Kick-off: two-legged walking load carrier

We are a start-up, and our first customers are crews who carry instruments and supplies over snowy paths and outdoor steps, where wheels get stuck. They need an armless robot that walks on two legs with the load on top. We will build ten a year. The first must be with users within months, and we expect to change details from one unit to the next.

What it has to do:

- Carry 60 kg. The load carriers exist already and have four M6 fixings on an 80 mm square. They must sit clear of everything else on top.
- Stand on one foot with that load, and take steps of 1.2 times the total weight.
- Climb stairs with 170 mm risers, and turn on the spot.
- Stand no higher than 1.25 m and no wider than 700 mm, to go into a van.
- Weigh no more than 50 kg unloaded, so that two people can lift it.
- Walk without a tether for half an hour on a charge. The sites have chargers for 72 V batteries (80 V, 3 A), and the battery is charged in place.
- Work in snow, grit and melt water, and see the ground before its feet.

A handler walks behind it. He needs something to hold, and a stop within reach; a second person must be able to stop it from a distance. After a stop the load must not sink or fall.

When it tips forward or back against a wall without a load, its cameras and electronics must not take the blow.

Users are far from our workshop. Keep the kinds of spare drives few, and let a motor be changed without drawing new cables.

**Design reasoning**

**What stands on one foot**

I allow 40 kg for the robot, so 100 kg or 981 N stands on one foot, and 1,177 N in a hard step. The leg and foot below the hip are about 8 kg. The other 92 kg load the leg's length with 903 N when it is upright.

The hip also holds the trunk sideways. Trunk and load, 73 kg at 62 mm from the roll axis, give 44 Nm. The hanging limb, 13.5 kg at about 0.19 m, adds 25 Nm. About 70 Nm has to be held continuously.

**Lifting a foot without a knee**

A knee is the obvious way to shorten a leg. Two equal links that stretch to 471 mm between hip and ankle put the knee 151 mm off the load's line at a standing length of 361 mm. That is 903 N × 0.151 m = 136 Nm, held all the time. The hip gear I can fit is rated at 75 Nm.

So the leg is one straight beam that slides past the hip. It travels from 167 to 471 mm, and a foot lifts 194 mm along the leg from the standing height. The price is a leg that rises beside the trunk.

The pitch gear lies between hip and leg, so upright legs would set the feet 484 mm apart, and the body would sway far at each step. Leaning the legs in by 15° brings the feet to 254 mm. Their tops move out, to 600 mm overall.

**One motor for twelve axes**

Each leg has hip yaw, roll and pitch, the slide, and ankle pitch and roll. All use one liquid-cooled motor of 0.6 Nm continuous and 1.8 Nm peak. The slide's has a longer shaft for its brake. A motor in line with its gear would add over 50 mm to each joint, so it lies beside the gear and drives it through a 2:1 belt.

- The hip has 120:1 strain wave gears, 85 mm across, rated 75 Nm and 117 Nm at peak. The motor could give 0.6 × 2 × 120 = 144 Nm, so the gear is the limit.
- The ankle has 100:1 long-cup gears, rated 64 Nm in pitch and 51 Nm in roll. The controller keeps the load within 55 mm of the sole's middle lengthwise and 35 mm across, which asks 54 and 34 Nm. A hard step on the sole's edge asks 85 and 51 Nm, under the peaks of 107 and 70 Nm.

The ankle gears are built to order, and their maker has to confirm the ratings and the hip gears' 120:1 ratio.

**Driving and sealing the slide**

A toothed belt along the leg would pull only 0.6 Nm / 9.5 mm = 63 N from a 20-tooth pulley, and would need another gear. A 16 mm ball screw with 8 mm lead, behind a 2.2:1 belt, gives 0.9 × 0.6 × 2.2 × 2π / 0.008 = 933 N, at 0.58 m/s.

The screw can run backwards under load, so its motor has a 1.2 Nm brake that closes without power. It holds 1.2 × 2.2 × 2π / 0.008 = 2,073 N. A size 15 rail with two blocks guides the leg, and rubber stops end the travel 5 mm before metal meets metal.

The carriage reaches the rail through a slot in the leg's cover. Two strip brushes close the slot and part round the carriage. Melt water leaves at the cover's lowest point.

**Forks at hip and ankle**

The roll gear sits in one side of a fork, and a 6001 bearing in the other side shares its load. The ankle roll has the same: a stay with a second bearing, so that a load on the toe doesn't hang on the gear alone.

The hip pitch gear can't have a second bearing, because the leg slides past its outer side. On one leg the 92 kg act about 0.16 m inboard of its bearing: 903 N × 0.16 m = 144 Nm of the 156 Nm it may take.

**A trunk that cools**

Two 10 mm side plates carry the top plate and hold the battery between them. Each also cools three two-axis drivers through a copper tube. Coolant goes from there through the six motors of that side to a radiator at the back. Computer and power board sit in front, under a box with the cameras.

Four posts on the top plate take the load carrier and lift it over that box. Without a load, a 20-inch wheel with its tyre goes there as a guard. At 243 mm radius it reaches past the chest box and the cooler.

**Nine lines into a moving leg**

Three motor cables, three feedback cables, a brake cable and two hoses are laced into a band of 20 by 10 mm. The band loops round the hip and enters by a duct on the carriage. Inside the leg it rolls in a loop of 30 mm radius. Slit rubber inserts grip it at trunk, carriage and leg, so its loops don't pull at the plugs. The hip loop is 411 mm long, and the ends of the range need 383 mm.

**Making ten a year**

No casting or moulding tool pays back at this volume, and a tool would hold up the changes we expect.

- The loaded links are milled from 7075, and most of the trunk from 6061. Inside corners get cutter radii, and screws need a straight way in.
- Frames, shelves and small steel plates are laser-cut.
- Covers, ducts and the chest box are printed in PA12. The leg cover is split to fit the printer.
- Gears, screws, rails, bearings, pulleys, sensors and battery are bought.

**Building and repairing it**

1. Build the motors.
2. Fit yaw gears and belts to the pelvis, then the floor plate and yaw motors.
3. Add the side plates with their drivers, and the top plate.
4. Build each hip and leg on the bench, where a straight driver reaches the screws. Push the limb onto the yaw plate's pins and close the fork.
5. Fit the front frame, battery, back frame, cooler and boards. Plug the leads into the boards, then slide the chest box over them.
6. Clamp the other lines and plug in the signal leads, close the driver guards round them, plug in the power leads, and add the posts and the hoop.

Every motor has plugs for its cables. To change a yaw belt, the trunk has to come off the pelvis.

**Against the brief**

None of the changes asked for below is in the model that follows yet, and all of them hold up its release.

- **60 kg on one foot:** to be checked with weighed parts, at rest with a centred load and the other leg hanging. The slide carries at most 903 of 933 N, the hip pitch bearing 144 of 156 Nm and the hip roll about 70 of 75 Nm. The 5 Nm left allow the load's centre only 5 Nm / 589 N = 8 mm to the side. The slide's last 30 N are only 3 kg, and the brakes and stronger pitch gears asked for below take from both. So the hip roll needs a stronger gear and the slide a larger belt ratio; how much has to be worked out with those parts.
- **Steps of 1.2 times the weight:** missed at the hip pitch bearing, which would see 173 Nm of its 156. With the full load, steps must stay under about 1.08 times. That gear needs a bearing for well over 173 Nm, as a larger one sets the leg further out; what it adds to the hip's width and weight has to be worked out.
- **Carrier fixings:** met with the hoop off, four M6 on 80 mm, 25 mm above the top plate and 3 mm above the chest box.
- **170 mm risers:** met in reach, with 194 mm × cos 15° = 187 mm of lift. Climbing under load is to be tested.
- **Turning on the spot:** met. Both hips turn 25° freely; nearer 30° the controller must keep them apart.
- **Height and width:** met, 1.10 m and 600 mm standing. With the legs fully stretched it is 1.20 m high; fully crouched it is about 700 mm wide, which leaves no margin, so it goes into the van standing.
- **50 kg:** 40 kg by estimate; to be weighed.
- **Half an hour:** to be tested. The battery's 72 V × 7.5 Ah = 540 Wh allows 1,080 W on average.
- **Charging in place:** met electrically, through a socket in the chest box that takes 100 V and 10 A, for the chargers' 80 V and 3 A. Which plug the sites' chargers have must be asked.
- **Snow and grit:** to be tested. Windows in the top plate would save about 80 g but let snow into the trunk, so the plate is closed. A rubber plug for the hole of the hoop's screw isn't in the parts list yet. It must go out with each robot, and be in the hole whenever the hoop is off.
- **Seeing the ground:** one depth camera looks 45° down; its view is to be tested.
- **Handler and stops:** the handler's stop is a button below the handlebar, and has to move with it. The stop from a distance is a radio receiver on the trunk, bought as a set with the hand transmitter that matches it, and both go out with each robot. It also stops the robot when the signal is lost; its range is to be tested. The top of a lifted leg passes close to the grips and could crush a hand, so bar and button must move out of the legs' sweep, but not past the hoop, which has to meet a wall first; how far has to be worked out, and the hold then tested.
- **Load after a stop:** missed. The legs keep their length, but hips and ankles have no brakes, so robot and load can fall over unless they are held. Hip roll, hip pitch and both ankle axes need brakes that slip before their gears break; the slide's is too strong, with 1.2 × 2 × 120 = 288 Nm on a hip gear made for 117 Nm at peak. A stop must first set a lifted foot down, then cut the power after a fixed short time even if that fails. Room, leads and current for these eight brakes have to be worked out, and stops in mid-step tested.
- **Tipping against a wall:** the hoop touches first fore and aft, as it reaches 243 mm out, the chest box 184 mm and the cooler 180 mm; whether it survives the blow is to be tested. It is off when a load is on.
- **Spares and cables:** met, with one motor in four builds, three sizes of gear, and plugs on every motor. The motor's socket is potted one way round for the hip and the other for slide and ankle. The slide's has the longer shaft, and the yaw's has its cap a quarter turn from the other hip motors' and a pulley with one flange. The changes above add at least a fourth gear and a second kind of brake.
- **First robot within months:** not shown. Delivery times for the ankle gears and the new hip gears must be asked of their makers, and the time for the changes above planned.

design.py (build123d, millimetres) builds the pieces and their assembly, and ends with product, the parts list, where each made piece names the folder of its shop programs. Its other words: bodies: what moves as one, the first standing still; joins: how the copies of a body hold; joints: a tree, each at 0 in the pose drawn; stops: copies that meet at the end of a range; couples: gears, screws, belts and cables; cables: drawn only; order: each copy with the way it comes from, and how far; show: about six seconds of the product at work; bends: pressed aside as the other moves; carries: the load of its use; yearly: how many are made in a year; spec: the ratings, loads, sizes and flows of such a product; drives: what moves each axis; tools: tool points with their payload; balances: it walks, flies, swims or balances; tolerances: datums, sizes and fits that matter, by piece. Part 1 of 5:

FILE: design.py
"""Walking robot with two straight, sliding legs: twelve liquid-cooled axes under a guard hoop."""
import functools
import math
from collections import defaultdict
from typing import NamedTuple

from build123d import *


# ---------------------------------------------------------------- skeleton
# Both legs are one assembly; the second is turned half a turn about the upright axis.
HIP_X = 62  # yaw axis from the middle
ROLL_Z = 544  # hip roll and pitch axes above the floor
LEAN = 15  # the legs lean in by this angle
LEG_IN, HUB_OUT = 100, 5  # roll axis to the leg's inner face; the carriage's hub stands out of that face, so that the read head clears it
HIP_UP = 361  # hip pitch axis above the ankle pitch axis, as the robot stands
ANKLE_OUT, ANKLE_DROP = 80, 60  # ankle roll axis from the leg's inner face, and under the ankle pitch axis
PELVIS_Z = 685  # seat of the yaw gears

# Link frames: x outward, y to the rear, z up the link.
HIP = Pos(HIP_X, 0, ROLL_Z)
THIGH = HIP * Rot(0, LEAN, 0)
LEG = THIGH * Pos(LEG_IN, 0, -HIP_UP)
ANKLE_AT = (LEG * Pos(ANKLE_OUT, 0, -ANKLE_DROP)).position
FOOT = Pos(ANKLE_AT.X, 0, 0)
SIDES = {"left": Rot(0, 0, 0), "right": Rot(0, 0, 180)}

# ---------------------------------------------------------------- standard parts
PITCH = {2.5: 0.45, 3: 0.5, 4: 0.7, 5: 0.8, 6: 1, 8: 1.25, 10: 1.5}
CLEARANCE = {2.5: 2.9, 2.9: 3.4, 3: 3.4, 4: 4.5, 5: 5.5, 6: 6.6, 8: 9, 10: 10.5}
COUNTERBORE = {2.9: 6.5, 3: 6, 4: 8, 5: 9, 6: 11, 8: 14.5}
CAP_HEAD = {3: (5.5, 2.5), 4: (7, 3), 5: (8.5, 4)}  # across, key
BUTTON_HEAD = {2.5: (4.7, 1.4, 1.5), 3: (5.7, 1.65, 2), 4: (7.6, 2.2, 2.5), 5: (9.5, 2.75, 3), 6: (10.5, 3.3, 4), 8: (14, 4.4, 5), 10: (17.5, 5.5, 6)}  # across, high, key
BEARINGS = {"688": (8, 16, 5), "6900": (10, 22, 6), "6000": (10, 26, 8), "7000": (10, 26, 8), "6001": (12, 28, 8)}  # bore, outside, width
LEAD_IN = 0.4
PLAY = 0.04  # of a pilot in its bore, on the diameter
TIGHT = 0.01  # a bearing's seat is this much under its outer ring (N7)
FLOAT = 0.02  # and this much over it where the ring slides (G6)


class Bolts(NamedTuple):
    """A set of screws. face: where the two pieces meet, z toward the heads. grip: from there to the heads."""
    face: Plane
    spots: list
    m: float
    grip: float
    length: float
    kind: str = "ISO4762"


class Dowels(NamedTuple):
    """Pins across a parting face, half their length in each piece."""
    face: Plane
    spots: list
    d: float
    length: float


def polar(r, angle):
    return (r * math.cos(math.radians(angle)), r * math.sin(math.radians(angle)))


def circle(d, count, start=0):
    return [polar(d / 2, start + 360 * k / count) for k in range(count)]


def corners(x, y, at=(0, 0)):
    return [(at[0] + a * x / 2, at[1] + b * y / 2) for a in (-1, 1) for b in (-1, 1)]


def facing(way, at):
    """The plane square to an axis at that coordinate, z along way ("+x", "-y", ...).
    Seen from outside, its own y points up (to the rear, for "+z")."""
    across = {"+x": (0, 1, 0), "-x": (0, -1, 0), "+y": (-1, 0, 0), "-y": (1, 0, 0), "+z": (1, 0, 0), "-z": (1, 0, 0)}[way]
    axis = Vector(*(way[1] == letter for letter in "xyz"))
    return Plane(axis * at, across, axis * (1 if way[0] == "+" else -1))


def seen_from_behind(plane, depth=0):
    """The opposite face of a plate of that depth; its y is the other way round."""
    return Plane(plane.origin - plane.z_dir * depth, plane.x_dir, -plane.z_dir)


def mirrored(spots):
    return [(-x, y) for x, y in spots]


# ---------------------------------------------------------------- motor, twelve alike
# z = 0 is its mounting face, the shaft points to -z.
PLATE = 10  # every wall that carries a motor or a gear
MOTOR_D, BARREL_D, FLANGE = 46, 42, 4
PILOT_D, PILOT = 25, 9
MOTOR_CIRCLE, MOTOR_HOLES, MOTOR_WALL = 34, 6, 6  # four of its holes are used, so that it can be clocked in its wall
STATOR_D, STATOR_BORE, STACK_FROM, STACK_TO, END_TURNS = 38, 23, 9, 35, 2.5
ROTOR_D, ROTOR_SEAT, SHAFT_D = 22, 10, 8
HOUSING_END, CAP_FROM, CAP_END, CAP_EDGE = 46, 40, 53, 0.6
MOTOR_TORQUE, MOTOR_RPM = (0.6, 1.8), 9600  # Nm at 10 A and at 30 A; its speed under load on 72 V
CAP_SEAT, CAP_SCREW_Z, CAP_SCREWS, KEY_HOLE = 39, 42.5, (45, 135, 225, 315), 5  # radial screws hold the cap, and their heads key the jacket: both come off for seals and bearings
SEAL_GROOVES, SEAL_GROOVE_W, SEAL_GROOVE_D = (6, 35.5), 1.5, 40.4
CHANNELS, CHANNEL_D = ((10, 20), (23, 33)), 40  # two rings, joined by a flat on the far side of the rib
PORTS, PORT_CLOCK = ((15, 15), (28, -15)), 20  # height and angle of the two hose elbows; their middle from a mounting hole
RELIEF_D, RELIEF_W, RELIEF_RAMP = 43.2, 6, 1.6  # each port ends in a groove with 20 degree ramps, so that the rear O-ring passes it untouched
PORT_R, PORT_Z, PORT_W, PORT_THREAD = 26, (10, 33), 11, 5  # the pad whose two flats they seal on
REAR_BEARING, SHAFT_END, MAGNET_SUNK = 41, 51, 1
SPRING_GAP, SPRING_FREE, SPRING_T = 1.2, 2, 0.2  # the rear bearing floats; a wave spring behind it preloads both with 20 N
SOCKET, SOCKET_WAY = (10, 13.4, 5.2), (10, 13.6, 3.2)  # the winding ends in a keyed socket, potted into a channel of the cap: from this radius, wide, corner
THERMISTOR_WAY = 1.5  # the channel is this much wider on one side, where the thermistor's twin lead is potted in beside the socket
PLUG_NOSE, PLUG_HOOD, PLUG_BEVEL = (6, 11.4, 3.6), (7, 14, 8), 4.5  # the cable leaves the hood by its bevel
SOCKET_Z = HOUSING_END + 0.1 + SOCKET[2] / 2
ENCODER_HOLES, ENCODER_EAR = [(0, 14), (0, -14)], 1.5
BRAKE_D, BRAKE_L, BRAKE_TORQUE = 44, 14, 1.2

# ---------------------------------------------------------------- belt stage, 3 mm pitch
BELT_PITCH, BELT_W, BELT_BACK, PITCH_LINE = 3, 9, 1.2, 0.38
SMALL_TEETH, LARGE_TEETH, SLIDE_TEETH = 20, 40, 44
PULLEY_W, PULLEY_GAP, FLAT = 11, 1, 1  # each pulley has a D bore, which the shaft's flat drives
TAKE_UP = 1.5  # a motor shifts this far each way in the slots of its wall: inward to take its belt, outward to tension it
MOTOR_SPOTS = [polar(MOTOR_CIRCLE / 2, angle) for angle in (60, 120, 240, 300)]  # from the belt's line: a key reaches them beside the belt
MOTOR_RECESS, MOTOR_RECESS_R = 3.2, 3.25  # deep, round each screw
SHAFT_TIP = -PLATE - PULLEY_GAP - PULLEY_W
BELT_Z = SHAFT_TIP + PULLEY_W / 2
SMALL_R, LARGE_R, SLIDE_R = (teeth * BELT_PITCH / 2 / math.pi - PITCH_LINE for teeth in (SMALL_TEETH, LARGE_TEETH, SLIDE_TEETH))


class Gear(NamedTuple):
    """A strain wave unit with its crossed roller bearing. z = 0 is the case's foot, the output faces +z."""
    size: int
    ratio: int
    d: float
    length: float
    shoulder: float
    case_circle: float
    case_screws: int
    case_screw: float
    out_circle: float
    out_m: float
    out_thread: float
    grams: int
    rated: float
    peak: float
    series: str

    @property
    def spigot(self):
        return self.case_circle - 8

    @property
    def race(self):
        return self.case_circle - 12

    @property
    def far_bearing(self):
        return self.length - SPIGOT - END_PLAY - BEARINGS["688"][2]

    @property
    def head_r(self):
        return self.race / 2 + RING_T + HEAD_GAP

    @property
    def teeth_d(self):
        return self.size * 2.54


# Rated is the gear's permitted mean torque and peak its repeated peak; it bears 1.7 times that in a collision.
# Diameters, bolt circles and screws are those of the CSD-2UH series. Its flat cups are too weak for the ankle, whose two units have the long cup of the CSG series.
FLAT_CUP, LONG_CUP = "CSD-2UH", "CSG gear set in a flangeless case, built to order"
GEAR_17 = Gear(17, 100, 62, 37, 31, 56, 10, 40, 27, 5, 8, 640, 51, 70, LONG_CUP)  # its bearing takes 64 Nm of tilt
GEAR_20 = Gear(20, 100, 70, 38, 32, 64, 12, 40, 34, 6, 9, 830, 64, 107, LONG_CUP)  # its bearing takes 91 Nm of tilt
GEAR_25 = Gear(25, 120, 85, 37.1, 33, 79, 18, 40, 42, 8, 12, 1200, 75, 117, FLAT_CUP)  # its bearing takes 156 Nm of tilt
RECESS, SPIGOT = 2, 2  # for the case's pilot; of each output link
# The far bearing alone locates an input shaft: a screw clamps its inner ring, and the link's spigot keeps its outer ring with END_PLAY.
# That ring slides into the gear's flange, so the press bears on the inner ring and the shaft's free tail only, never on the gear.
# The near bearing slides in its wall, with FLOAT_ROOM before its lip for the 0.25 by which wall, gear and shaft may differ.
END_PLAY, FLOAT_ROOM, SHAFT_SHORT = 0.1, 0.6, 0.3
OUT_RING, OUT_SCREWS, CAM_W, CAM_BORE, CAM_FLAT = 13, 8, 7, 11, 4.6
RING_T, HEAD_GAP = 1.8, 0.4  # the output's magnetic ring; the read head is slid against a feeler on it
HEAD, HEAD_EARS, HEAD_SLOT = (14, 12, 4.5), (7, 24, 1.5), 0.8  # the head's body and its slotted ears: radial, across, high
HEAD_PLATE, HEAD_BRIDGE, HEAD_LUG = 1.5, 4, 3.3  # it lies in the notch of a plate, which two of the case's screws hold


class Stage(NamedTuple):
    """A motor, its belt and its gear on one wall. plane: the wall's gear side, in its link's frame."""
    plane: Plane
    gear: Gear | None
    belt: int  # teeth
    toward: float  # where the motor lies
    flat: float  # where the large pulley's set screw points
    ports: float  # where the motor's hose elbows point, from the belt's line
    lead: float  # where its plug sits, likewise
    forward: bool = False  # the cable leaves the plug toward the wall
    head: float = 0  # where the output encoder's read head sits
    boss: float = 0  # the gear stands this far off the wall
    large: int = LARGE_TEETH

    @property
    def centres(self):
        free, step = (self.belt - (SMALL_TEETH + self.large) / 2) * BELT_PITCH, (self.large - SMALL_TEETH) * BELT_PITCH / 2 / math.pi
        return (free + math.sqrt(free**2 - 8 * step**2)) / 4

    @property
    def motor(self):
        return polar(self.centres, self.toward)

    @property
    def seat(self):
        return self.plane.offset(self.boss)

    @property
    def output(self):
        return self.seat.offset(self.gear.length)


# ---------------------------------------------------------------- hip
CHEEK_Y, CHEEK, CHEEK_R = -36, 8, 29  # the hip block's face on the roll gear
PITCH_BOSS, BOSS_R, BOSS_BORE, BOSS_NECK = 21, 43, 62, 10
BLOCK_R, LOBE_R, LOBE_OVER = 35, MOTOR_D / 2, 2
TAIL_Y, TAIL, TAIL_R, TAIL_SPAN, JOURNAL = 40, 10, 11, (-6, 42), (12, 20)
IDLER_Y, IDLER, IDLER_R = 52, 10, 20
FORK_W = 72
HEAD_SWEEP = (39.5, 13, 96, 2)  # the yaw plate is relieved where it passes the read head, short of the fork's screws: radius, width, arc, depth
YAW_Z = PELVIS_Z - GEAR_25.length - ROLL_Z  # top of the yaw plate, in the hip's frame
ROLL_Y = CHEEK_Y - GEAR_25.length
ROLL_PLATE_R, ROLL_CORNER = GEAR_25.d / 2 + 1, (FORK_W / 2 - 1, YAW_Z - 1.5, 2)
ROLL_FLANK = math.degrees(math.atan2(ROLL_CORNER[1], ROLL_CORNER[0]) - math.acos((ROLL_PLATE_R - ROLL_CORNER[2]) / math.hypot(*ROLL_CORNER[:2])))  # the plate's edges lean by this
PITCH_X = LEG_IN - HUB_OUT - GEAR_25.length - PITCH_BOSS
COVER_DEPTH, COVER_WALL = 15.5, 1.8
HIP_COVER, ANKLE_COVER, PITCH_GUARD = (29, 19, 45), (25, 15, 34), (23, 14.5, 40)  # radius at the gear, at the motor; the screw from the gear
HIP_COVER_CORNER = 6  # its top is flat
COVER_TAB, COVER_TAB_PLAY = (7, 13, 2.5), 0.25  # two tabs key each cover in the recess of its motor's screws: long, from the belt's line, deep
PAN_R, PAN_CORNER, PAN_END, PAN_RIM = 27.5, (-15, -35, 8), 90, (-40, 72)  # the grey pan under the pitch motor; its rim's height at the front, and its rear end
PAN_STEP = (66, 44)  # outward and forward of here it is open, for the harness that winds round the gear

# ---------------------------------------------------------------- leg; z = 0 is the ankle pitch axis
LEG_W, LEG_D, LEG_TOP, LEG_BOTTOM, SKIN = 92, 96, 582, 42, 2.5
INNER_R, OUTER_R, TOP_R, INNER_GAP = 8, 22, 23, 0.5
ARM_COVER_R, ARM_COVER_X, TAPER_Z = 41, 28.5, 70
PANEL_X, PANEL_Z, PANEL_RISE = (9, 63), (83, 556), 7
SLOT_W, SLOT_Z, SLOT_R = 76, (86, 564), 3  # at both ends of the stroke, 25 stay free between the slot's edge and the carriage
BRUSH_BACK, BRUSH_X, BRISTLES, BRUSH_PARTED, DUCT_GAP = (2, 3), 1.5, 1, 36, (21, 25, 2)  # two strip brushes meet in its middle, and part round the carriage
BRUSH_SEAT = (-SLOT_W / 2 - BRUSH_BACK[1], SLOT_W / 2 + BRUSH_BACK[1])
BAFFLES = ((SLOT_Z[0] - 2.5, 15), (SLOT_Z[1] + 0.5, 8.5))  # height and reach of two ribs that shut the belts off from the slot
CUFF_WAY, CUFF_WAY_AT = (14, 44, 6.9), (74, 8)  # cables and hoses to the ankle
LINING, LINING_H = 1.5, 5  # of a grommet
DRAIN = 4  # melt water leaves at the cover's lowest point
SEAM_Z, LAP = 203, 5  # the cover is split to fit the printer
POST_Z, POST_W, POST_Y, POST_FOOT = (162, 330, 498), 12, 31.5, 12
POST_AT = (LEG_W - OUTER_R, LEG_D / 2 - OUTER_R)  # middle of the corner that carries the screws
BEAM_X, BEAM_Y, BEAM_Z = (34, 60), (6, 40), (53, 547)
NOTCH_STEPS, NOTCH_Z = ((41, 14), (48, 19), (54, 25)), 470  # the slide's motor hangs in a stepped notch of the beam's corner
RAIL_X, RAIL_Y, RAIL_W, RAIL_H, RAIL_Z, RAIL_PITCH = 35, 23, 15, 12.5, (101, 537), 60  # size 15 profile rail; it lies in a groove of the beam
BLOCK_L, BLOCK_W, BLOCK_H, BLOCK_HOLES, BLOCK_AT = 40, 34, 24, 26, 46
# Each block is screwed down with its ground edge against the rear shoulder; the front one leaves room for the blocks' widths, and catches a blow.
# The screws' friction takes the hip's pitch torque: 1.5 kN a block, of which the gear's peak asks 1.3.
SHOULDER, SHOULDER_FROM, BLOCK_ROOM = 2.5, 30, 0.2
STOP, STOP_AT = (17, 32, 10), (25.3, RAIL_Y)  # the metal behind it is 5 clear at both ends of the stroke
HUB_D, HUB, CARRIAGE_X, CARRIAGE_END = 60, 5, RAIL_X - BLOCK_H, 54
BACKING, BACKING_Y, HUB_ROOT = 3, (35, 30), 2  # inside the slot the plate is this much thicker: to its rear edge at the hub and at the ends; radius at the hub's root
SCREW_AT, SCREW_D, SCREW_LEAD = (31.5, -20), 16, 8
NUT_D, NUT_L, NUT_FLANGE, NUT_CIRCLE, NUT_Z = 28, 40, (48, 40, 10), 38, -9  # DIN 69051 nut
LUG, BRACKET_Y, BRACKET_END, BRACKET_FOOT, BRACKET_NOTCH = 16, (-43, 3), -49, 6, (22, 13)
# The screw's foot is fixed in a preloaded pair of bearings, by a lock nut on a tab washer, which stands clear of the support for a hook spanner; its top floats.
RETAINER_Z, PAIR_LIP, PAIR_R, EAR_AT, EAR_R, RETAINER = 120.5, 2, 16, 18, 5, 2.5
PAIR_SHIM = (20, 0.2)  # DIN 988 shim ring on the outer rings: bore, and thickness, which is chosen to stand 0.02 to 0.07 proud, so that the retainer clamps them
PAIR_Z = (RETAINER_Z - PAIR_SHIM[1] - 2 * BEARINGS["7000"][2], RETAINER_Z - PAIR_SHIM[1])
LOCK_NUT, LOCK_PITCH = (18, 4), 0.75  # KM0
SHIM, TAB_WASHER, KEYWAY = (16, 1.5), (13.5, 21, 1), (3, 1.5)  # DIN 988 shim ring; MB0 and the keyway for its tab
SUPPORT_X, SUPPORT_Y, SUPPORT_Z = (39, BEAM_X[1]), -3, (91, 134)
ARM_X, ARM_R, ARM_TOP, ARM_JOINT_Z = 26, 36, 93, 72
SLIDE_TRAVEL = (RAIL_Z[0] + BLOCK_AT + BLOCK_L / 2, RAIL_Z[1] - BLOCK_AT - BLOCK_L / 2)

# ---------------------------------------------------------------- the leg's harness
# Nine lines run into the leg, laced into a band of two layers: diameter, place along the band's width, and across it.
HARNESS = {"ankle pitch motor": (5, -7.5, 2.5), "ankle roll motor": (5, -2.5, 2.5), "supply hose": (5, 2.5, 2.5), "slide motor": (5, 7.5, 2.5), "return hose": (5, -7.5, -2.5),
           "ankle pitch feedback": (3, -3.5, -1.5), "ankle roll feedback": (3, -0.5, -1.5), "slide feedback": (3, 2.5, -1.5), "brake": (3, 5.5, -1.5)}
BAND = [(-10, -5), (4.5, -5), (10, 0), (10, 5), (-10, 5)]
RIDER = (3, 0, 5.7)  # the lead of the slide's read head is laced on outside the leg
BAND_WALL, BAND_SLIT, BAND_PLAY = 1.7, 4, 0.3
INSERT_WALL, INSERT_L, SQUEEZE, TIE = 2, 8, 0.4, (4.8, 1.2)
LOOP_X, LOOP_Y, LOOP_R, LOOP_CLAMP = 72, 24, 30, (338, 350)  # the loop hangs from a clamp on the beam, and rolls at half the slide's speed
DUCT_OUT, DUCT_BEND, DUCT_SLANT = 20, 25, 38  # the carriage's duct takes it round the ball screw, and out through the slot
# The duct's mouth is parallel to the pitch axis, so that the band trails behind it whichever way the leg turns, clear of the gear's case.
# The pitch motor and the read head stand in the sector that the mouth never reaches.
DUCT_WAY = (11, (180, DUCT_BEND, 90), 13, (90, 30, DUCT_SLANT), (270, 22, DUCT_SLANT), 4)  # straights, and bends (toward, radius, angle), from the loop outward
DUCT_FOOT, DUCT_POST, HEAD_LEAD = ((-40, -3), (17, 31), 4), (7, (-33, -24)), -7  # its foot clamps the lead of the slide's read head
GUIDE_X, GUIDE_Y, GUIDE_Z, GUIDE_WALL = 53, (-27.5, 17), (146, 468), 1.3  # a wall between screw and loop, in which the ankle's lines go down
GUIDE_WINDOW, GUIDE_STRAP = (352, 446), 113
GUIDE_SLOT = 1.5  # the holes at its ends are this much longer than wide, for the print's shrinkage
ANCHOR_AT, ANCHOR_Z = (68, 63), (721, 745)  # the trunk's side grips the band, so that the loop round the hip doesn't pull at the plugs
LEAD_CLAMP, LEAD_GROOVES = (23, 8, 6), {"drive": (5, -6), "feedback": (3, 4.4), "link": (3, 8.6)}  # a bar on one screw; diameter and place of the leads under it
LEAD_PINCH, LEADS_AT = 0.6, (45, 778)  # each groove is this much shallower than its lead; the clamps on the frames

# ---------------------------------------------------------------- ankle and foot
ANKLE_FLANGE, ANKLE_FLANGE_R, ANKLE_TOP, ANKLE_UNDER = 8, 23, 12, 27
STAY_Y, STAY, STAY_R, STAY_H, STAY_PIN, STEM_BOSS = 32, 8, 18, 40, (12, 43.5), 17  # a stay with a second bearing makes a fork of the ankle
STAY_PIN_COLLAR, STAY_PIN_TIGHT = (14, 7.5), 0.03  # its pin is pressed into the stem up to a collar, which stays 1 clear of the bearing
STAY_LIP = 1.5  # the bearing is shut in between this lip on the stay's outer side and that collar
STEM_W, STEM_T, STEM_R, STEM_BASE = 24, 14, 19.5, (34, 44, 6)
FOOT_W, FOOT_L, FOOT_R, SOLE, FOOT_PLATE = 86, 144, 10, 8, 8
SENSOR_D, SENSOR_H = 56, 20
SHELL_ROWS = ((FOOT_W, FOOT_L, SOLE, FOOT_R), (FOOT_W - 2, FOOT_L - 4, 35, FOOT_R), (76, 130, 40, 9), (46, 56, 44, 9), (39, 36, 53, 7), (33, 24, 58, 5))  # wide, long, height, corner: sides, shoulder, neck
SHELL_WALL = 2
SENSOR_Z = SOLE + FOOT_PLATE
STEM_Z = SENSOR_Z + SENSOR_H

# ---------------------------------------------------------------- trunk
PELVIS_L, PELVIS_W, PELVIS_R, PELVIS_BOTTOM, PELVIS_WALL = 220, 96, 46, 657, 4
PELVIS_TOP = PELVIS_Z + PLATE + PULLEY_W + 2 * PULLEY_GAP
FLOOR_Z = PELVIS_TOP + PLATE
PIN_SLOT = 1  # floor plate, idler plate and hip tail sit on one pin in a hole, and on the other in a slot this much longer than wide
TRUNK_W, TRUNK_D, TRUNK_TOP, FRAME = 114, 118, 1028, 5
SIDE_X = TRUNK_W / 2 - PLATE
FRAME_Y = TRUNK_D / 2 + FRAME
DRIVER_SIZE, DRIVER_Z, BOARD, BOARD_R = (85, 60), (802, 865, 928), 1.6, 2
DRIVER_BOSS, PAD, PAD_GAP, PAD_Z = 3, (62, 16, 1), 0.8, -7  # the thermal pad lies under the transistors, between two screws
MOTOR_SOCKETS, SIGNAL_SOCKETS, LINK_SOCKETS = ([(-x, y), (x, y)] for x, y in ((18.5, -22.1), (25, 25.6), (11.5, 25.6)))
SUPPLY_SOCKET = (-37.5, 6.5)
DRIVER_HOLES = [(x, y) for x in (-38.5, 38.5) for y in (PAD_Z, 26)]
GUARD_T, GUARD_X, GUARD_Y, GUARD_Z, GUARD_SKIRT, GUARD_FOOT, GUARD_NOTCH, GUARD_SEAM = 3, 75, 43.5, (769, 961), 63.5, 16, 58, 0.6  # inside of the clear guard over the drivers
GUARD_WINDOWS = [*((21, 16, spot) for spot in MOTOR_SOCKETS), (6, 12, SUPPLY_SOCKET), (2 * SIGNAL_SOCKETS[1][0] + 11, 7, (0, SIGNAL_SOCKETS[1][1]))]  # the plugs stand in them
TUBE_D, TUBE_WALL, TUBE_R, TUBE_Z, NIPPLE = 6, 1, 18, (768, 935), 6
SHELF, BATTERY, BATTERY_Z = 4, (93, 117, 190), 780
FOAM, FOAM_GAP = 8, 5.5  # free, and squeezed over the battery
CABLE_WINDOW, CABLE_WINDOW_AT = (76, 18, 5), (0, 1004)
SHELF_GROOVE = 2  # the shelves slide in grooves of the side plates
POWER_SIZE, POWER_HOLES, POWER_Z, SPACER = (104, 74), corners(96, 66), 880, 6
POWER_SOCKETS = {"battery": (-46.5, 4), "charge": (-36.5, 31), "contactor": (-5, 1.5), "resistor": (46, -15), "converter": (1, 31), "computer": (16, 32), "pump": (26, 32), "fan": (36, 32),
                 "stop button": (17, 23.5), "radio": (31, 23.5), "control": (47, 16.5), "coil": (8, 15), "right brake": (21, 15), "left brake": (34, 15),
                 **{f"driver {k + 1}": (13 * (k - 2.5), -32.5) for k in range(6)}}
COMPUTER, COMPUTER_Z, PORTS_Z = (76, 72, 24), 958, 930
BOX_W, BOX_WALL, BOX_EDGE = 120, 2.5, 7
BOX_SIDE = [(-142, 834), (-184, 876), (-150, 972), (-110, 984), (-110, 1016), (-140, 1034), (-140, 1050)]  # y, z
BOX_RIB, BOX_NOTCH = (4, 130, 2, (84, 925)), (7, 52, 13, 8)  # wide, long, high, place; wide, deep, pitch and number of the notches for the leads
HOOD, HOOD_AT = (88, 42, 6), (-170, 938)  # it stands out of the sloping front, and holds its camera level
INLET_AT, INLET_D, SWITCH_AT, SWITCH = (-126, 948), 17, (-90, 1018), (19, 12.7)  # the charging socket and the main switch
EAR_Y, BOX_EARS, SHROUD_EARS = 51, (850, 1005), (896, 1000)
SHROUD_T, SHROUD_Y, SHROUD_Z, SHROUD_BEND = 2, (45, 180), (882, 1008), 2
RADIATOR, RADIATOR_Z, FAN, FAN_HOLES = (96, 120, 40), 945, (92, 25), 82.5  # 92 mm fan
BAR_D, BAR_WALL, BAR_L, BAR_AT, GRIP = 22, 2, 420, (92, 962), (26, 69)
COLLAR, COLLAR_CIRCLE, PLUG = (40, 14), 31, (5, 12, 0.08)  # the plug's head, its shank, and how tight that is; the ribs that give way to the raw bore are drawn as one
BUTTON_AT, BUTTON_D = (88, 908), 22  # 22 mm panel switch
TANK_D, TANK_H, TANK_AT = 22, 46, (12, 1003)
TYRE_D, TYRE, RIM_D, HOOP_Z, HUB_W, SPOKES = 486, 40, 406, 1072, 42, 28  # ETRTO 40-406
MAST_D, MAST_H = 32, HOOP_Z - HUB_W / 2 - TRUNK_TOP

# ---------------------------------------------------------------- the six drives of a leg
YAW = Stage(Plane((HIP_X, 0, PELVIS_Z), (1, 0, 0), (0, 0, -1)), GEAR_25, 68, -157, 90, -160, -70, forward=True)
ROLL = Stage(facing("+y", ROLL_Y), GEAR_25, 77, 82, -90, -100, -100, forward=True)
HIP_PITCH = Stage(facing("+x", PITCH_X), GEAR_25, 85, -42, -120, 20, 20, forward=True, head=-40, boss=PITCH_BOSS)
SLIDE = Stage(Plane((*SCREW_AT, BEAM_Z[1]), (1, 0, 0), (0, 0, -1)), None, 57, -25, 180, -40, -40, large=SLIDE_TEETH)
ANKLE_PITCH = Stage(facing("+x", ARM_X), GEAR_20, 78, 105, -90, 20, -70, head=30)
ANKLE_ROLL = Stage(Plane((ANKLE_OUT, -STEM_T / 2 - GEAR_17.length, -ANKLE_DROP), (-1, 0, 0), (0, 1, 0)), GEAR_17, 68, 107, -90, 80, -10, head=165)


# ---------------------------------------------------------------- screws and dowels
def motor_plane(stage):
    """The motor's mounting face, x along the belt's line. The yaw motor stands on the trunk's floor."""
    at, along = stage.plane.from_local_coords(stage.motor), stage.plane.from_local_coords(stage.motor) - stage.plane.origin
    return Plane((at.X, at.Y, FLOOR_Z), along, (0, 0, 1)) if stage is YAW else Plane(at, along, stage.plane.z_dir)


def motor_bolts(plane):
    return Bolts(seen_from_behind(plane), MOTOR_SPOTS, 3, PLATE - MOTOR_RECESS, 12)


def case_bolts(stage):
    """The read head lies over one hole; the first and the last screw hold its plate too."""
    gear = stage.gear
    return Bolts(stage.seat, circle(gear.case_circle, gear.case_screws, stage.head)[1:], 3, gear.shoulder, gear.case_screw)


def output_spots(gear):
    return circle(gear.out_circle, OUT_SCREWS, 180 / OUT_SCREWS)


def output_bolts(plane, gear, grip, length, kind="ISO7380"):
    return Bolts(plane, output_spots(gear), gear.out_m, grip, length, kind)


def edge_face(stage, angle, r, along):
    """A lead clamp's place on the edge of a stage's wall that faces this way, r from the gear."""
    return Plane(stage.plane.location * Rot(0, 0, angle) * facing("+x", r).location * Pos(along, -LEAD_CLAMP[1] / 2 - 0.2))


def cover_bolt(stage, sizes):
    x, y = polar(sizes[2], stage.toward)
    return Bolts(seen_from_behind(stage.plane, PLATE), [(x, -y)], 4, COVER_DEPTH - 3, 20, "ISO7380")


HEAD_BOLTS = Bolts(Plane.XY.offset(HEAD_PLATE), [(HEAD[0] - HEAD_EARS[0] / 2, y) for y in (-9, 9)], 2.5, HEAD_EARS[2], 6, "ISO7380")  # in the head's frame
# hip
FORK_ROW, FORK_PINS = (-21, -10, 10, 21), (-31, 31)  # the pins alone take the roll gear's peak torque, at 96 MPa
YAW_BOLTS = output_bolts(facing("-z", YAW_Z), GEAR_25, PLATE - 4.6, 16)
ROLL_PLATE_BOLTS = Bolts(facing("-y", ROLL_Y), [(x, YAW_Z - PLATE / 2) for x in FORK_ROW], 5, PLATE - 4, 16)
ROLL_PLATE_PINS = Dowels(ROLL_PLATE_BOLTS.face, [(x, YAW_Z - PLATE / 2) for x in FORK_PINS], 5, 20)
IDLER_BOLTS = Bolts(facing("+y", IDLER_Y), ROLL_PLATE_BOLTS.spots, 5, IDLER, 20)
IDLER_PINS = ROLL_PLATE_PINS._replace(face=IDLER_BOLTS.face)
IDLER_CAP_BOLT = Bolts(facing("+y", IDLER_Y + IDLER), [(0, 22)], 3, 2, 8, "ISO7380")
ROLL_BOLTS = output_bolts(ROLL.output, GEAR_25, CHEEK, 18)
TAIL_BOLTS = Bolts(facing("+y", TAIL_Y), [(PLATE / 2 - PITCH_X, sum(TAIL_SPAN) / 2 + z) for z in (-8, 8)], 5, TAIL - 5.2, 16)
TAIL_PINS = Dowels(TAIL_BOLTS.face, [(PLATE / 2 - PITCH_X, sum(TAIL_SPAN) / 2 + z) for z in (-19, 19)], 5, 20)
# carriage; z = 0 is the hip pitch axis
CARRIAGE_TURN = 180 / OUT_SCREWS  # its screws pass between the guide blocks
CARRIAGE_BOLTS = output_bolts(facing("+x", -HUB_OUT).rotated((CARRIAGE_TURN, 0, 0)), GEAR_25, HUB_OUT + CARRIAGE_X - 4.6, 20)
BLOCK_BOLTS = Bolts(facing("-x", CARRIAGE_X), corners(BLOCK_HOLES, 2 * BLOCK_AT, (-RAIL_Y, 0)), 4, 3, 8)
BRACKET_BOLTS = Bolts(facing("+x", CARRIAGE_X), corners(37, 10, (SCREW_AT[1], -39)), 5, BRACKET_FOOT, 12)
NUT_SPOTS = circle(NUT_CIRCLE, 4, 45)  # four of the nut's six holes
CLAMP_BOLTS = Bolts(facing("+x", CARRIAGE_X), [(-35, 22), (-20, 26)], 3, DUCT_FOOT[2], 10, "ISO7380")
NUT_BOLTS = Bolts(Plane((*SCREW_AT, NUT_Z)), NUT_SPOTS, 5, NUT_FLANGE[2], 20, "ISO7380")
SLIDE_HEAD_BOLTS = Bolts(BRACKET_BOLTS.face, [(8, z) for z in (-6.5, 6.5)], 2.5, 15, 20, "ISO7380")
# leg
RAIL_BOLTS = Bolts(facing("-x", RAIL_X), [(-RAIL_Y, RAIL_Z[0] + 8 + k * RAIL_PITCH) for k in range(8)], 3, RAIL_H - 4.5, 16)
TOP_BOLTS = Bolts(facing("+z", BEAM_Z[1]), [(40, 23), (40, 34), (54, 34)], 5, PLATE, 20)
SUPPORT_BOLTS = Bolts(facing("-y", BEAM_Y[0]), corners(10, 32, (sum(SUPPORT_X) / 2, sum(SUPPORT_Z) / 2)), 5, BEAM_Y[0] - SUPPORT_Y - 5.2, 16)
SUPPORT_PINS = Dowels(SUPPORT_BOLTS.face, [(sum(SUPPORT_X) / 2 + x, sum(SUPPORT_Z) / 2) for x in (-5, 5)], 4, 16)
RETAINER_BOLTS = Bolts(Plane((*SCREW_AT, RETAINER_Z)), circle(2 * EAR_AT, 2, 90), 4, RETAINER, 12, "ISO7380")
ARM_BOLTS = Bolts(facing("-x", BEAM_X[0]), corners(18, 24, (-sum(BEAM_Y) / 2, ARM_JOINT_Z)), 5, BEAM_X[0] - ARM_X + PLATE - 5.2, 25)
ARM_PINS = Dowels(ARM_BOLTS.face, [(-sum(BEAM_Y) / 2, ARM_JOINT_Z + z) for z in (-13, 13)], 6, 20)  # they alone can take the ankle's peak torque
POST_BOLT = Bolts(facing("+x", BEAM_X[1]), [((POST_Y + BEAM_Y[1]) / 2, -POST_W)], 4, 5, 12)
POST_FACE = Plane((*POST_AT, 0), (-1, 1, 0), (1, 1, 0)).offset(OUTER_R - SKIN)
SKIN_BOLT = Bolts(POST_FACE, [(0, 0)], 4, SKIN - 0.7, 8, "ISO7380")
CUFF_BOLTS = Bolts(facing("-x", ARM_X - PLATE), [(17, -19), (33, 38), (-17, -19), (-33, 38)], 3, 13, 20, "ISO7380")
GUIDE_BOLTS = Bolts(facing("+x", BEAM_X[1]), [(11.5, GUIDE_STRAP + 7), (11.5, sum(LOOP_CLAMP) / 2), (36.5, sum(LOOP_CLAMP) / 2), (11.5, GUIDE_Z[1] - 7)], 3, 3, 10, "ISO7380")
# ankle and foot
ANKLE_BOLTS = output_bolts(ANKLE_PITCH.output, GEAR_20, ANKLE_FLANGE - 3.5, 12)
STAY_X = ANKLE_PITCH.output.origin.X + ANKLE_FLANGE / 2
STAY_BOLTS = Bolts(facing("+y", STAY_Y), [(-STAY_X, z) for z in (-8, 0, 8)], 4, STAY, 16)
STAY_PINS = Dowels(STAY_BOLTS.face, [(-STAY_X, z) for z in (-15, 15)], 4, 16)
STAY_SEAT = seen_from_behind(Plane(STAY_BOLTS.face.location * Pos(-ANKLE_OUT, -ANKLE_DROP)))
STEM_BOLTS = output_bolts(Plane((0, -STEM_T / 2, ANKLE_AT.Z), (-1, 0, 0), (0, 1, 0)), GEAR_17, STEM_T - 5, 16, "ISO4762")
SENSOR_TOP_BOLTS = Bolts(facing("+z", STEM_Z), corners(22, 28), 4, STEM_BASE[2], 12)
SENSOR_FOOT_BOLTS = Bolts(facing("-z", SENSOR_Z), corners(32, 32), 4, FOOT_PLATE - 4.2, 10)
SHELL_BOLTS = Bolts(facing("-z", SENSOR_Z), corners(60, 116), 2.9, FOOT_PLATE - 3, 13, "TAPPING")
# trunk
FLOOR_BOLTS = Bolts(facing("+z", PELVIS_TOP), [*corners(178, 26), (30, -32), (-30, 32)], 5, PLATE - 5.2, 16)
FLOOR_PINS = Dowels(FLOOR_BOLTS.face, [(74, 29), (-74, -29)], 4, 16)
SIDE_FOOT_BOLTS = Bolts(facing("-z", FLOOR_Z), [(SIDE_X + PLATE / 2, y) for y in (-53, 53)], 5, PLATE, 20)
SIDE_TOP_BOLTS = Bolts(facing("+z", TRUNK_TOP - PLATE), [(SIDE_X + PLATE / 2, y) for y in (-40, 40)], 5, PLATE - 5.2, 16)
FRAME_SIDE_BOLTS = Bolts(facing("-y", -TRUNK_D / 2), [(x, z) for x in (-SIDE_X - 5, SIDE_X + 5) for z in (748, 872, 984)], 4, FRAME, 12, "ISO7380")
FRAME_FLOOR_BOLTS = FRAME_SIDE_BOLTS._replace(spots=[(x, FLOOR_Z - PLATE / 2) for x in (-32, 32)])
FRAME_TOP_BOLTS = FRAME_SIDE_BOLTS._replace(spots=[(x, TRUNK_TOP - PLATE / 2) for x in (-32, 32)])
DRIVER_BOLTS = Bolts(facing("+x", TRUNK_W / 2 + DRIVER_BOSS), [(x, y + z) for z in DRIVER_Z for x, y in DRIVER_HOLES], 3, BOARD, 8)
SIDE_FACE = facing("+x", TRUNK_W / 2)
GUARD_BOLTS = Bolts(SIDE_FACE, corners(71, GUARD_Z[1] - GUARD_Z[0] + 2 * GUARD_FOOT - 10, (0, sum(GUARD_Z) / 2)), 4, GUARD_T, 10, "ISO7380")
ANCHOR_BOLTS = Bolts(SIDE_FACE, [(42, ANCHOR_Z[0] + 6), (42, ANCHOR_Z[1] - 6)], 4, 4, 12, "ISO7380")
TANK_BOLTS = Bolts(SIDE_FACE, [(TANK_AT[0] + y, TANK_AT[1]) for y in (-16, 16)], 3, 2, 8)
EAR_BOLTS = Bolts(SIDE_FACE, [(y, z) for y in (-EAR_Y, EAR_Y) for z in (*BOX_EARS[:1], *SHROUD_EARS)], 4, SHROUD_T, 10, "ISO7380")
FRONT_FACE, BACK_FACE = facing("-y", -FRAME_Y), facing("+y", FRAME_Y)
POWER_BOLTS = Bolts(FRONT_FACE, [(x, y + POWER_Z) for x, y in POWER_HOLES], 3, SPACER + BOARD, 12)
# The roll and pitch leads are clamped on both sides of their loops. They run along the clamp's y, from the driver to the motor
LEAD_BOLTS = {name: Bolts(face, [(0, 0)], 3, LEAD_CLAMP[2], 10) for name, face in (
    ("roll upper", Plane(FRONT_FACE.location * Pos(*LEADS_AT) * Rot(0, 0, 180))), ("roll lower", edge_face(ROLL, ROLL_FLANK, ROLL_PLATE_R, 80)),
    ("pitch upper", Plane(BACK_FACE.location * Pos(-LEADS_AT[0], LEADS_AT[1]) * Rot(0, 0, 180))), ("pitch lower", edge_face(HIP_PITCH, HIP_PITCH.toward + 90, LOBE_R, -HIP_PITCH.centres)))}
COMPUTER_BOLTS = Bolts(FRONT_FACE, corners(COMPUTER[0] + 8, 56, (0, COMPUTER_Z)), 3, 4, 8)
PUMP_AT, CONVERTER_AT, CONTACTOR_AT, RESISTOR_AT = (0, 816), (14, 878), (14, 930), (-33, 868)  # on the back frame
PUMP_BOLTS = Bolts(BACK_FACE, [(PUMP_AT[0] + x, PUMP_AT[1]) for x in (-30, 30)], 3, 4, 8)
CONVERTER_BOLTS = Bolts(BACK_FACE, [(CONVERTER_AT[0] + x, CONVERTER_AT[1]) for x in (-28, 28)], 3, 4, 8)
CONTACTOR_BOLTS = Bolts(BACK_FACE, [(CONTACTOR_AT[0] + x, CONTACTOR_AT[1]) for x in (-24, 24)], 3, 4, 8)
RESISTOR_BOLTS = Bolts(BACK_FACE, [(RESISTOR_AT[0], RESISTOR_AT[1] + z) for z in (-28, 28)], 3, 4, 8)
IMU_AT = (-27, 48)
IMU_BOLTS = Bolts(facing("+z", FLOOR_Z), [(IMU_AT[0] + x, IMU_AT[1]) for x in (-14, 14)], 3, 3, 8)
RADIATOR_Y = SHROUD_Y[1] - SHROUD_T
RADIATOR_BOLTS = Bolts(facing("+y", RADIATOR_Y), corners(FAN_HOLES, FAN_HOLES, (0, RADIATOR_Z)), 3, SHROUD_T, 8, "ISO7380")
FAN_BOLTS = Bolts(facing("-y", RADIATOR_Y - RADIATOR[2]), RADIATOR_BOLTS.spots, 3, FAN[1], 30)
COLLAR_BOLTS = Bolts(facing("-z", 0), circle(COLLAR_CIRCLE, 2, 90), 4, SHROUD_T, 10, "ISO7380")  # in the collar's frame, from inside the shroud
AXLE_BOLT = Bolts(facing("+z", TRUNK_TOP), [(0, 0)], 10, MAST_H + HUB_W, 75, "ISO7380")
PAYLOAD_HOLES, PAYLOAD_POST = corners(80, 80), (13, 25, 9, 14)  # M6 posts lift a load's carrier, in place of the hoop, over the chest box and the antenna


def box_face(k, along):
    """The chest box's inner wall between two corners of its side, that far along; z points into the box."""
    (y0, z0), (y1, z1) = BOX_SIDE[k], BOX_SIDE[k + 1]
    up = Vector(0, y1 - y0, z1 - z0).normalized()
    return Plane(Vector(0, y0, z0) + up * along, (-1, 0, 0), Vector(-1, 0, 0).cross(up)).offset(BOX_WALL)


# One depth camera looks ahead; the other looks down at 45 degrees, and sees the ground from 0.25 to 3 m before it.
DEPTH_FACES, DEPTH_CAMERA = (Plane((0, *HOOD_AT), (-1, 0, 0), (0, 1, 0)).offset(BOX_WALL), box_face(0, 30)), (56, 32, 18)
STEREO_FACE, STEREO_CAMERA, STEREO_EYES = box_face(3, 16), (56, 14, 8), 38
DEPTH_BOLTS = Bolts(Plane.XY.offset(6), [(-36, 0), (36, 0)], 2.9, 3, 9.5, "TAPPING")  # in the camera's frame
STEREO_BOLTS = DEPTH_BOLTS._replace(face=STEREO_FACE.offset(6))


# ================================================================ features that the pieces share
DOWN = (Align.CENTER, Align.CENTER, Align.MAX)
UP = (Align.CENTER, Align.CENTER, Align.MIN)


def block(x, y, z, mode=Mode.ADD):
    """A box between the limits x, y and z."""
    with Locations((sum(x) / 2, sum(y) / 2, sum(z) / 2)):
        Box(abs(x[1] - x[0]), abs(y[1] - y[0]), abs(z[1] - z[0]), mode=mode)


def bosses(plane, spots, d, height):
    with Locations(plane), Locations(*spots):
        Cylinder(d / 2, height, align=UP)


def holes(plane, spots, d, depth, lead_in=0, pointed=False):
    with Locations(plane), Locations(*spots):
        Cylinder(d / 2, depth, align=DOWN, mode=Mode.SUBTRACT)
        if pointed:
            with Locations((0, 0, -depth)):
                Cone(0, d / 2, 0.3 * d, align=DOWN, mode=Mode.SUBTRACT)
        if lead_in:
            Cone(d / 2, d / 2 + lead_in, lead_in, align=DOWN, mode=Mode.SUBTRACT)


def clearance_holes(bolts, thickness=None):
    """Through the piece under the heads; counterbored where it is thicker than the grip."""
    thickness = thickness or bolts.grip
    holes(bolts.face.offset(thickness), bolts.spots, CLEARANCE[bolts.m], thickness)
    if thickness > bolts.grip:
        holes(bolts.face.offset(thickness), bolts.spots, COUNTERBORE[bolts.m], thickness - bolts.grip)


def tapped_holes(bolts, through=None):
    """At the major diameter; a blind one is tapped 1.5 pitches past the screw's tip and drilled 2 further."""
    if through:
        return holes(bolts.face, bolts.spots, bolts.m, through)
    pitch = PITCH[bolts.m]
    thread = math.ceil(2 * (bolts.length - bolts.grip + 1.5 * pitch)) / 2
    holes(bolts.face, bolts.spots, bolts.m, thread)
    holes(bolts.face, bolts.spots, bolts.m - pitch, thread + 2 * pitch)


def dowel_holes(pins, through=None):
    """Reamed, from the parting face into the piece behind it, or right through the piece in front of it."""
    if through:
        return holes(pins.face.offset(through), pins.spots, pins.d, through)
    holes(pins.face, pins.spots, pins.d, pins.length / 2 + 1.5)
    holes(pins.face, pins.spots, pins.d - 0.2, pins.length / 2 + 2)


def dowel_hole_and_slot(pins, through):
    """Through the piece in front of the parting face: a reamed hole for the first pin, and for the second a slot that points at it."""
    (x0, y0), (x, y) = pins.spots
    dowel_holes(pins._replace(spots=[(x0, y0)]), through)
    with BuildSketch(pins.face, mode=Mode.PRIVATE) as slot, Locations((x, y)):
        SlotCenterToCenter(PIN_SLOT, pins.d + PLAY, rotation=math.degrees(math.atan2(y - y0, x - x0)))
    extrude(slot.sketch, through, mode=Mode.SUBTRACT)


def bearing_seat(plane, name, wall, floating=False, depth=None):
    """A bore with its lead-in; the lip behind it meets the outer ring only."""
    _, outside, width = BEARINGS[name]
    holes(plane, [(0, 0)], *((outside + FLOAT, width + FLOAT_ROOM) if floating else (outside - TIGHT, depth or width)), LEAD_IN)
    holes(plane, [(0, 0)], outside - 3, wall)


def gear_seat(stage, through=None):
    holes(stage.seat, [(0, 0)], stage.gear.spigot, RECESS, LEAD_IN)
    bearing_seat(stage.plane.offset(-RECESS), "6900", PLATE - RECESS, floating=True)
    tapped_holes(case_bolts(stage), through)


def motor_seat(plane):
    """Slots along the belt's line for the pilot and the screws, whose heads lie in one recess."""
    bolts, (x, y) = motor_bolts(plane), MOTOR_SPOTS[0]
    with BuildSketch(plane, mode=Mode.PRIVATE) as slots:
        SlotCenterToCenter(2 * TAKE_UP, PILOT_D + 0.1)
        with Locations(*MOTOR_SPOTS):
            SlotCenterToCenter(2 * TAKE_UP, CLEARANCE[3])
    extrude(slots.sketch, -PLATE, mode=Mode.SUBTRACT)
    with Locations(plane), Locations((-TAKE_UP, 0), (TAKE_UP, 0)):
        Cone(PILOT_D / 2 + 0.05, PILOT_D / 2 + 0.05 + LEAD_IN, LEAD_IN, align=DOWN, mode=Mode.SUBTRACT)
    extrude(rounded(bolts.face.offset(bolts.grip), 2 * (x + TAKE_UP + MOTOR_RECESS_R), 2 * (y + MOTOR_RECESS_R), MOTOR_RECESS_R), MOTOR_RECESS, mode=Mode.SUBTRACT)

def output_spigot(bolts, thickness):
    """Centres a link in a gear's output flange, and holds the input shaft's far bearing in."""
    d, out = BEARINGS["688"][1] - PLAY, seen_from_behind(bolts.face)
    bosses(out, [(0, 0)], d, SPIGOT - LEAD_IN)
    with Locations(out.offset(SPIGOT - LEAD_IN)):
        Cone(d / 2, d / 2 - LEAD_IN, LEAD_IN, align=UP)
    holes(out.offset(SPIGOT), [(0, 0)], 12, SPIGOT + thickness)
    clearance_holes(bolts, thickness)


def outline(plane, points, radius=0):
    """A polygon; a point with a third number has that corner radius, the others have radius."""
    with BuildSketch(plane) as sketch:
        turn = sum(a[0] * b[1] - a[1] * b[0] for a, b in zip(points, [*points[1:], points[0]]))
        Polygon(*[p[:2] for p in (points if turn > 0 else points[::-1])], align=None)
        for x, y, *own in points:
            if r := own[0] if own else radius:
                fillet(sketch.vertices().sort_by_distance((x, y, 0))[0], r)
    return sketch.sketch


def wrapped(plane, discs):
    """What a belt would enclose round the discs (x, y, radius), which are listed anticlockwise."""
    def tangent(a, b):
        angle = math.degrees(math.atan2(b[1] - a[1], b[0] - a[0]) - math.acos((a[2] - b[2]) / math.dist(a[:2], b[:2])))
        return angle, [Vector(*c[:2]) + Vector(*polar(c[2], angle)) for c in (a, b)]

    runs = [tangent(a, b) for a, b in zip(discs, [*discs[1:], discs[0]])]
    with BuildSketch(plane) as sketch:
        with BuildLine():
            for disc, (before, (_, start)), (after, (end, onward)) in zip(discs, [runs[-1], *runs[:-1]], runs):
                if disc[2]:
                    ThreePointArc(start, Vector(*disc[:2]) + Vector(*polar(disc[2], before + (after - before) % 360 / 2)), end)
                Line(end, onward)
        make_face()
    return sketch.sketch


def rounded(plane, w, h, r, at=(0, 0)):
    with BuildSketch(plane) as sketch, Locations(at):
        RectangleRounded(w, h, r)
    return sketch.sketch


def turned(profile, mode=Mode.ADD):
    """A profile of (diameter, z), revolved about z."""
    revolve(outline(Plane.XZ, [(d / 2, z) for d, z in profile]), Axis.Z, mode=mode)


def tube(d, bore, z0, z1):
    turned([(bore, z0), (d, z0), (d, z1), (bore, z1)])


# ================================================================ motor
FRONT_BEARING = 1 - PILOT
SEAT_D = BEARINGS["688"][1] - TIGHT
C = 2 * LEAD_IN  # a lead-in, on the diameter
HOUSING_OUTSIDE = [(PILOT_D - PLAY - C, -PILOT), (PILOT_D - PLAY, LEAD_IN - PILOT), (PILOT_D - PLAY, 0), (MOTOR_D, 0), (MOTOR_D, FLANGE),
                   (BARREL_D - PLAY, FLANGE), (BARREL_D - PLAY, HOUSING_END - 1), (BARREL_D - PLAY - 0.6, HOUSING_END)]
HOUSING_GROOVES = [*((SEAL_GROOVE_D, z, z + SEAL_GROOVE_W) for z in SEAL_GROOVES), *((CHANNEL_D, *span) for span in CHANNELS)]
CAP_BOLTS = [Bolts(Plane((*polar(CAP_SEAT / 2, angle), CAP_SCREW_Z), (0, 0, 1), (*polar(1, angle), 0)), [(0, 0)], 2.5, (BARREL_D - PLAY - CAP_SEAT) / 2, 6, "ISO7380") for angle in CAP_SCREWS]
CROSSING = (CHANNELS[0][1], CHANNELS[1][0])  # the coolant crosses the rib over a flat
HOUSING_BORE = [(CAP_SEAT, HOUSING_END), (CAP_SEAT, CAP_FROM - 0.5), (STATOR_D, CAP_FROM - 1.5), (STATOR_D, STACK_FROM), (STATOR_D - 0.6, STACK_FROM),
                (STATOR_D - 0.6, MOTOR_WALL), (16.8, MOTOR_WALL), (16.8, FRONT_BEARING + 6), (SEAT_D, FRONT_BEARING + 5), (SEAT_D, FRONT_BEARING),
                (13.5, FRONT_BEARING), (13.5, -PILOT)]


def make_motor_housing():
    with BuildPart() as part:
        turned(HOUSING_OUTSIDE + HOUSING_BORE)
        for d, z0, z1 in HOUSING_GROOVES:
            turned([(d, z0), (MOTOR_D, z0), (MOTOR_D, z1), (d, z1)], Mode.SUBTRACT)
        block((-MOTOR_D / 2, -CHANNEL_D / 2), (-10, 10), CROSSING, Mode.SUBTRACT)
        tapped_holes(motor_bolts(Plane.XY)._replace(spots=circle(MOTOR_CIRCLE, MOTOR_HOLES, PORT_CLOCK)), MOTOR_WALL)
        for bolt in CAP_BOLTS:
            holes(bolt.face.offset(bolt.grip), bolt.spots, CLEARANCE[bolt.m], 2 * bolt.grip)
    return part.part


JACKET_BORE = [(BARREL_D + 0.6, HOUSING_END), (BARREL_D, HOUSING_END - 1), (BARREL_D, FLANGE + 1), (BARREL_D + 0.6, FLANGE)]
RELIEFS = [[(BARREL_D, z + RELIEF_W / 2 + RELIEF_RAMP), (RELIEF_D, z + RELIEF_W / 2), (RELIEF_D, z - RELIEF_W / 2), (BARREL_D, z - RELIEF_W / 2 - RELIEF_RAMP)] for z, _ in PORTS[::-1]]


def port_plane(z, angle):
    return Plane((*polar(PORT_R, angle), z), (0, 0, 1), (*polar(1, angle), 0))


def make_motor_jacket():
    angle = PORTS[0][1]
    x, y, _ = Vector(*polar(PORT_R, angle)) + Vector(*polar(PORT_W / 2, angle + 90))
    with BuildPart() as part:
        extrude(wrapped(Plane.XY.offset(PORT_Z[0]), [(0, 0, MOTOR_D / 2), (x, -y, 0), (PORT_R / math.cos(math.radians(angle)), 0, 0), (x, y, 0)]), PORT_Z[1] - PORT_Z[0])
        for z0, z1 in ((FLANGE, PORT_Z[0]), (PORT_Z[1], HOUSING_END)):
            bosses(Plane.XY.offset(z0), [(0, 0)], MOTOR_D, z1 - z0)
        turned([(0, FLANGE), (0, HOUSING_END), *JACKET_BORE[:2], *RELIEFS[0], *RELIEFS[1], *JACKET_BORE[2:]], Mode.SUBTRACT)
        for port in PORTS:
            holes(port_plane(*port), [(0, 0)], 5, PORT_THREAD + 1)
        for bolt in CAP_BOLTS:
            holes(seen_from_behind(bolt.face), bolt.spots, KEY_HOLE, MOTOR_D - CAP_SEAT)
    return part.part


CAP_OUTSIDE = [(CAP_SEAT - PLAY - C, CAP_FROM), (CAP_SEAT - PLAY, CAP_FROM + LEAD_IN), (CAP_SEAT - PLAY, HOUSING_END), (MOTOR_D, HOUSING_END), (MOTOR_D, CAP_END - CAP_EDGE), (MOTOR_D - 2 * CAP_EDGE, CAP_END)]
FLOAT_D, SPRING_Z = BEARINGS["688"][1] + FLOAT, REAR_BEARING + BEARINGS["688"][2]
CAP_BORE = [(13.5, CAP_END), (13.5, SPRING_Z + SPRING_GAP), (FLOAT_D, SPRING_Z + SPRING_GAP), (FLOAT_D, CAP_FROM + LEAD_IN), (FLOAT_D + C, CAP_FROM)]
ENCODER_BOLTS = Bolts(Plane.XY.offset(CAP_END), ENCODER_HOLES, 2.5, ENCODER_EAR, 6, "ISO7380")
BRAKE_BOLTS = ENCODER_BOLTS._replace(grip=BRAKE_L + ENCODER_EAR, length=20)


def make_motor_cap():
    with BuildPart() as part:
        turned(CAP_OUTSIDE + CAP_BORE)
        start, wide, corner = SOCKET_WAY
        extrude(rounded(Plane.XY.offset(SOCKET_Z + SOCKET[2] / 2), MOTOR_D, wide + THERMISTOR_WAY, corner, (start + MOTOR_D / 2, -THERMISTOR_WAY / 2)), -CAP_END, mode=Mode.SUBTRACT)
        for bolts in (ENCODER_BOLTS, *CAP_BOLTS):
            tapped_holes(bolts)
    return part.part


def motor_shaft_profile(end):
    shoulder = FRONT_BEARING + 5
    return [(SHAFT_D - C, SHAFT_TIP), (SHAFT_D, SHAFT_TIP + LEAD_IN), (SHAFT_D, shoulder), (ROTOR_SEAT, shoulder), (ROTOR_SEAT, STACK_FROM - 2), (13, STACK_FROM - 2),
            (13, STACK_FROM), (ROTOR_SEAT - PLAY, STACK_FROM), (ROTOR_SEAT - PLAY, REAR_BEARING), (SHAFT_D, REAR_BEARING), (SHAFT_D, end - LEAD_IN), (SHAFT_D - C, end)]


def shaft_flats(flats):
    for r, z0, z1 in flats:
        block((r, r + 5), (-8, 8), (z0, z1), Mode.SUBTRACT)


PULLEY_FLAT, MAGNET_POCKET, BRAKE_END = (SHAFT_TIP, SHAFT_TIP + PULLEY_W), (6.05, MAGNET_SUNK), SHAFT_END + BRAKE_L
MOTOR_FLATS = [(SHAFT_D / 2 - FLAT, *PULLEY_FLAT)]
BRAKE_FLATS = [*MOTOR_FLATS, (SHAFT_D / 2 - 0.5, CAP_END + 1, BRAKE_END)]
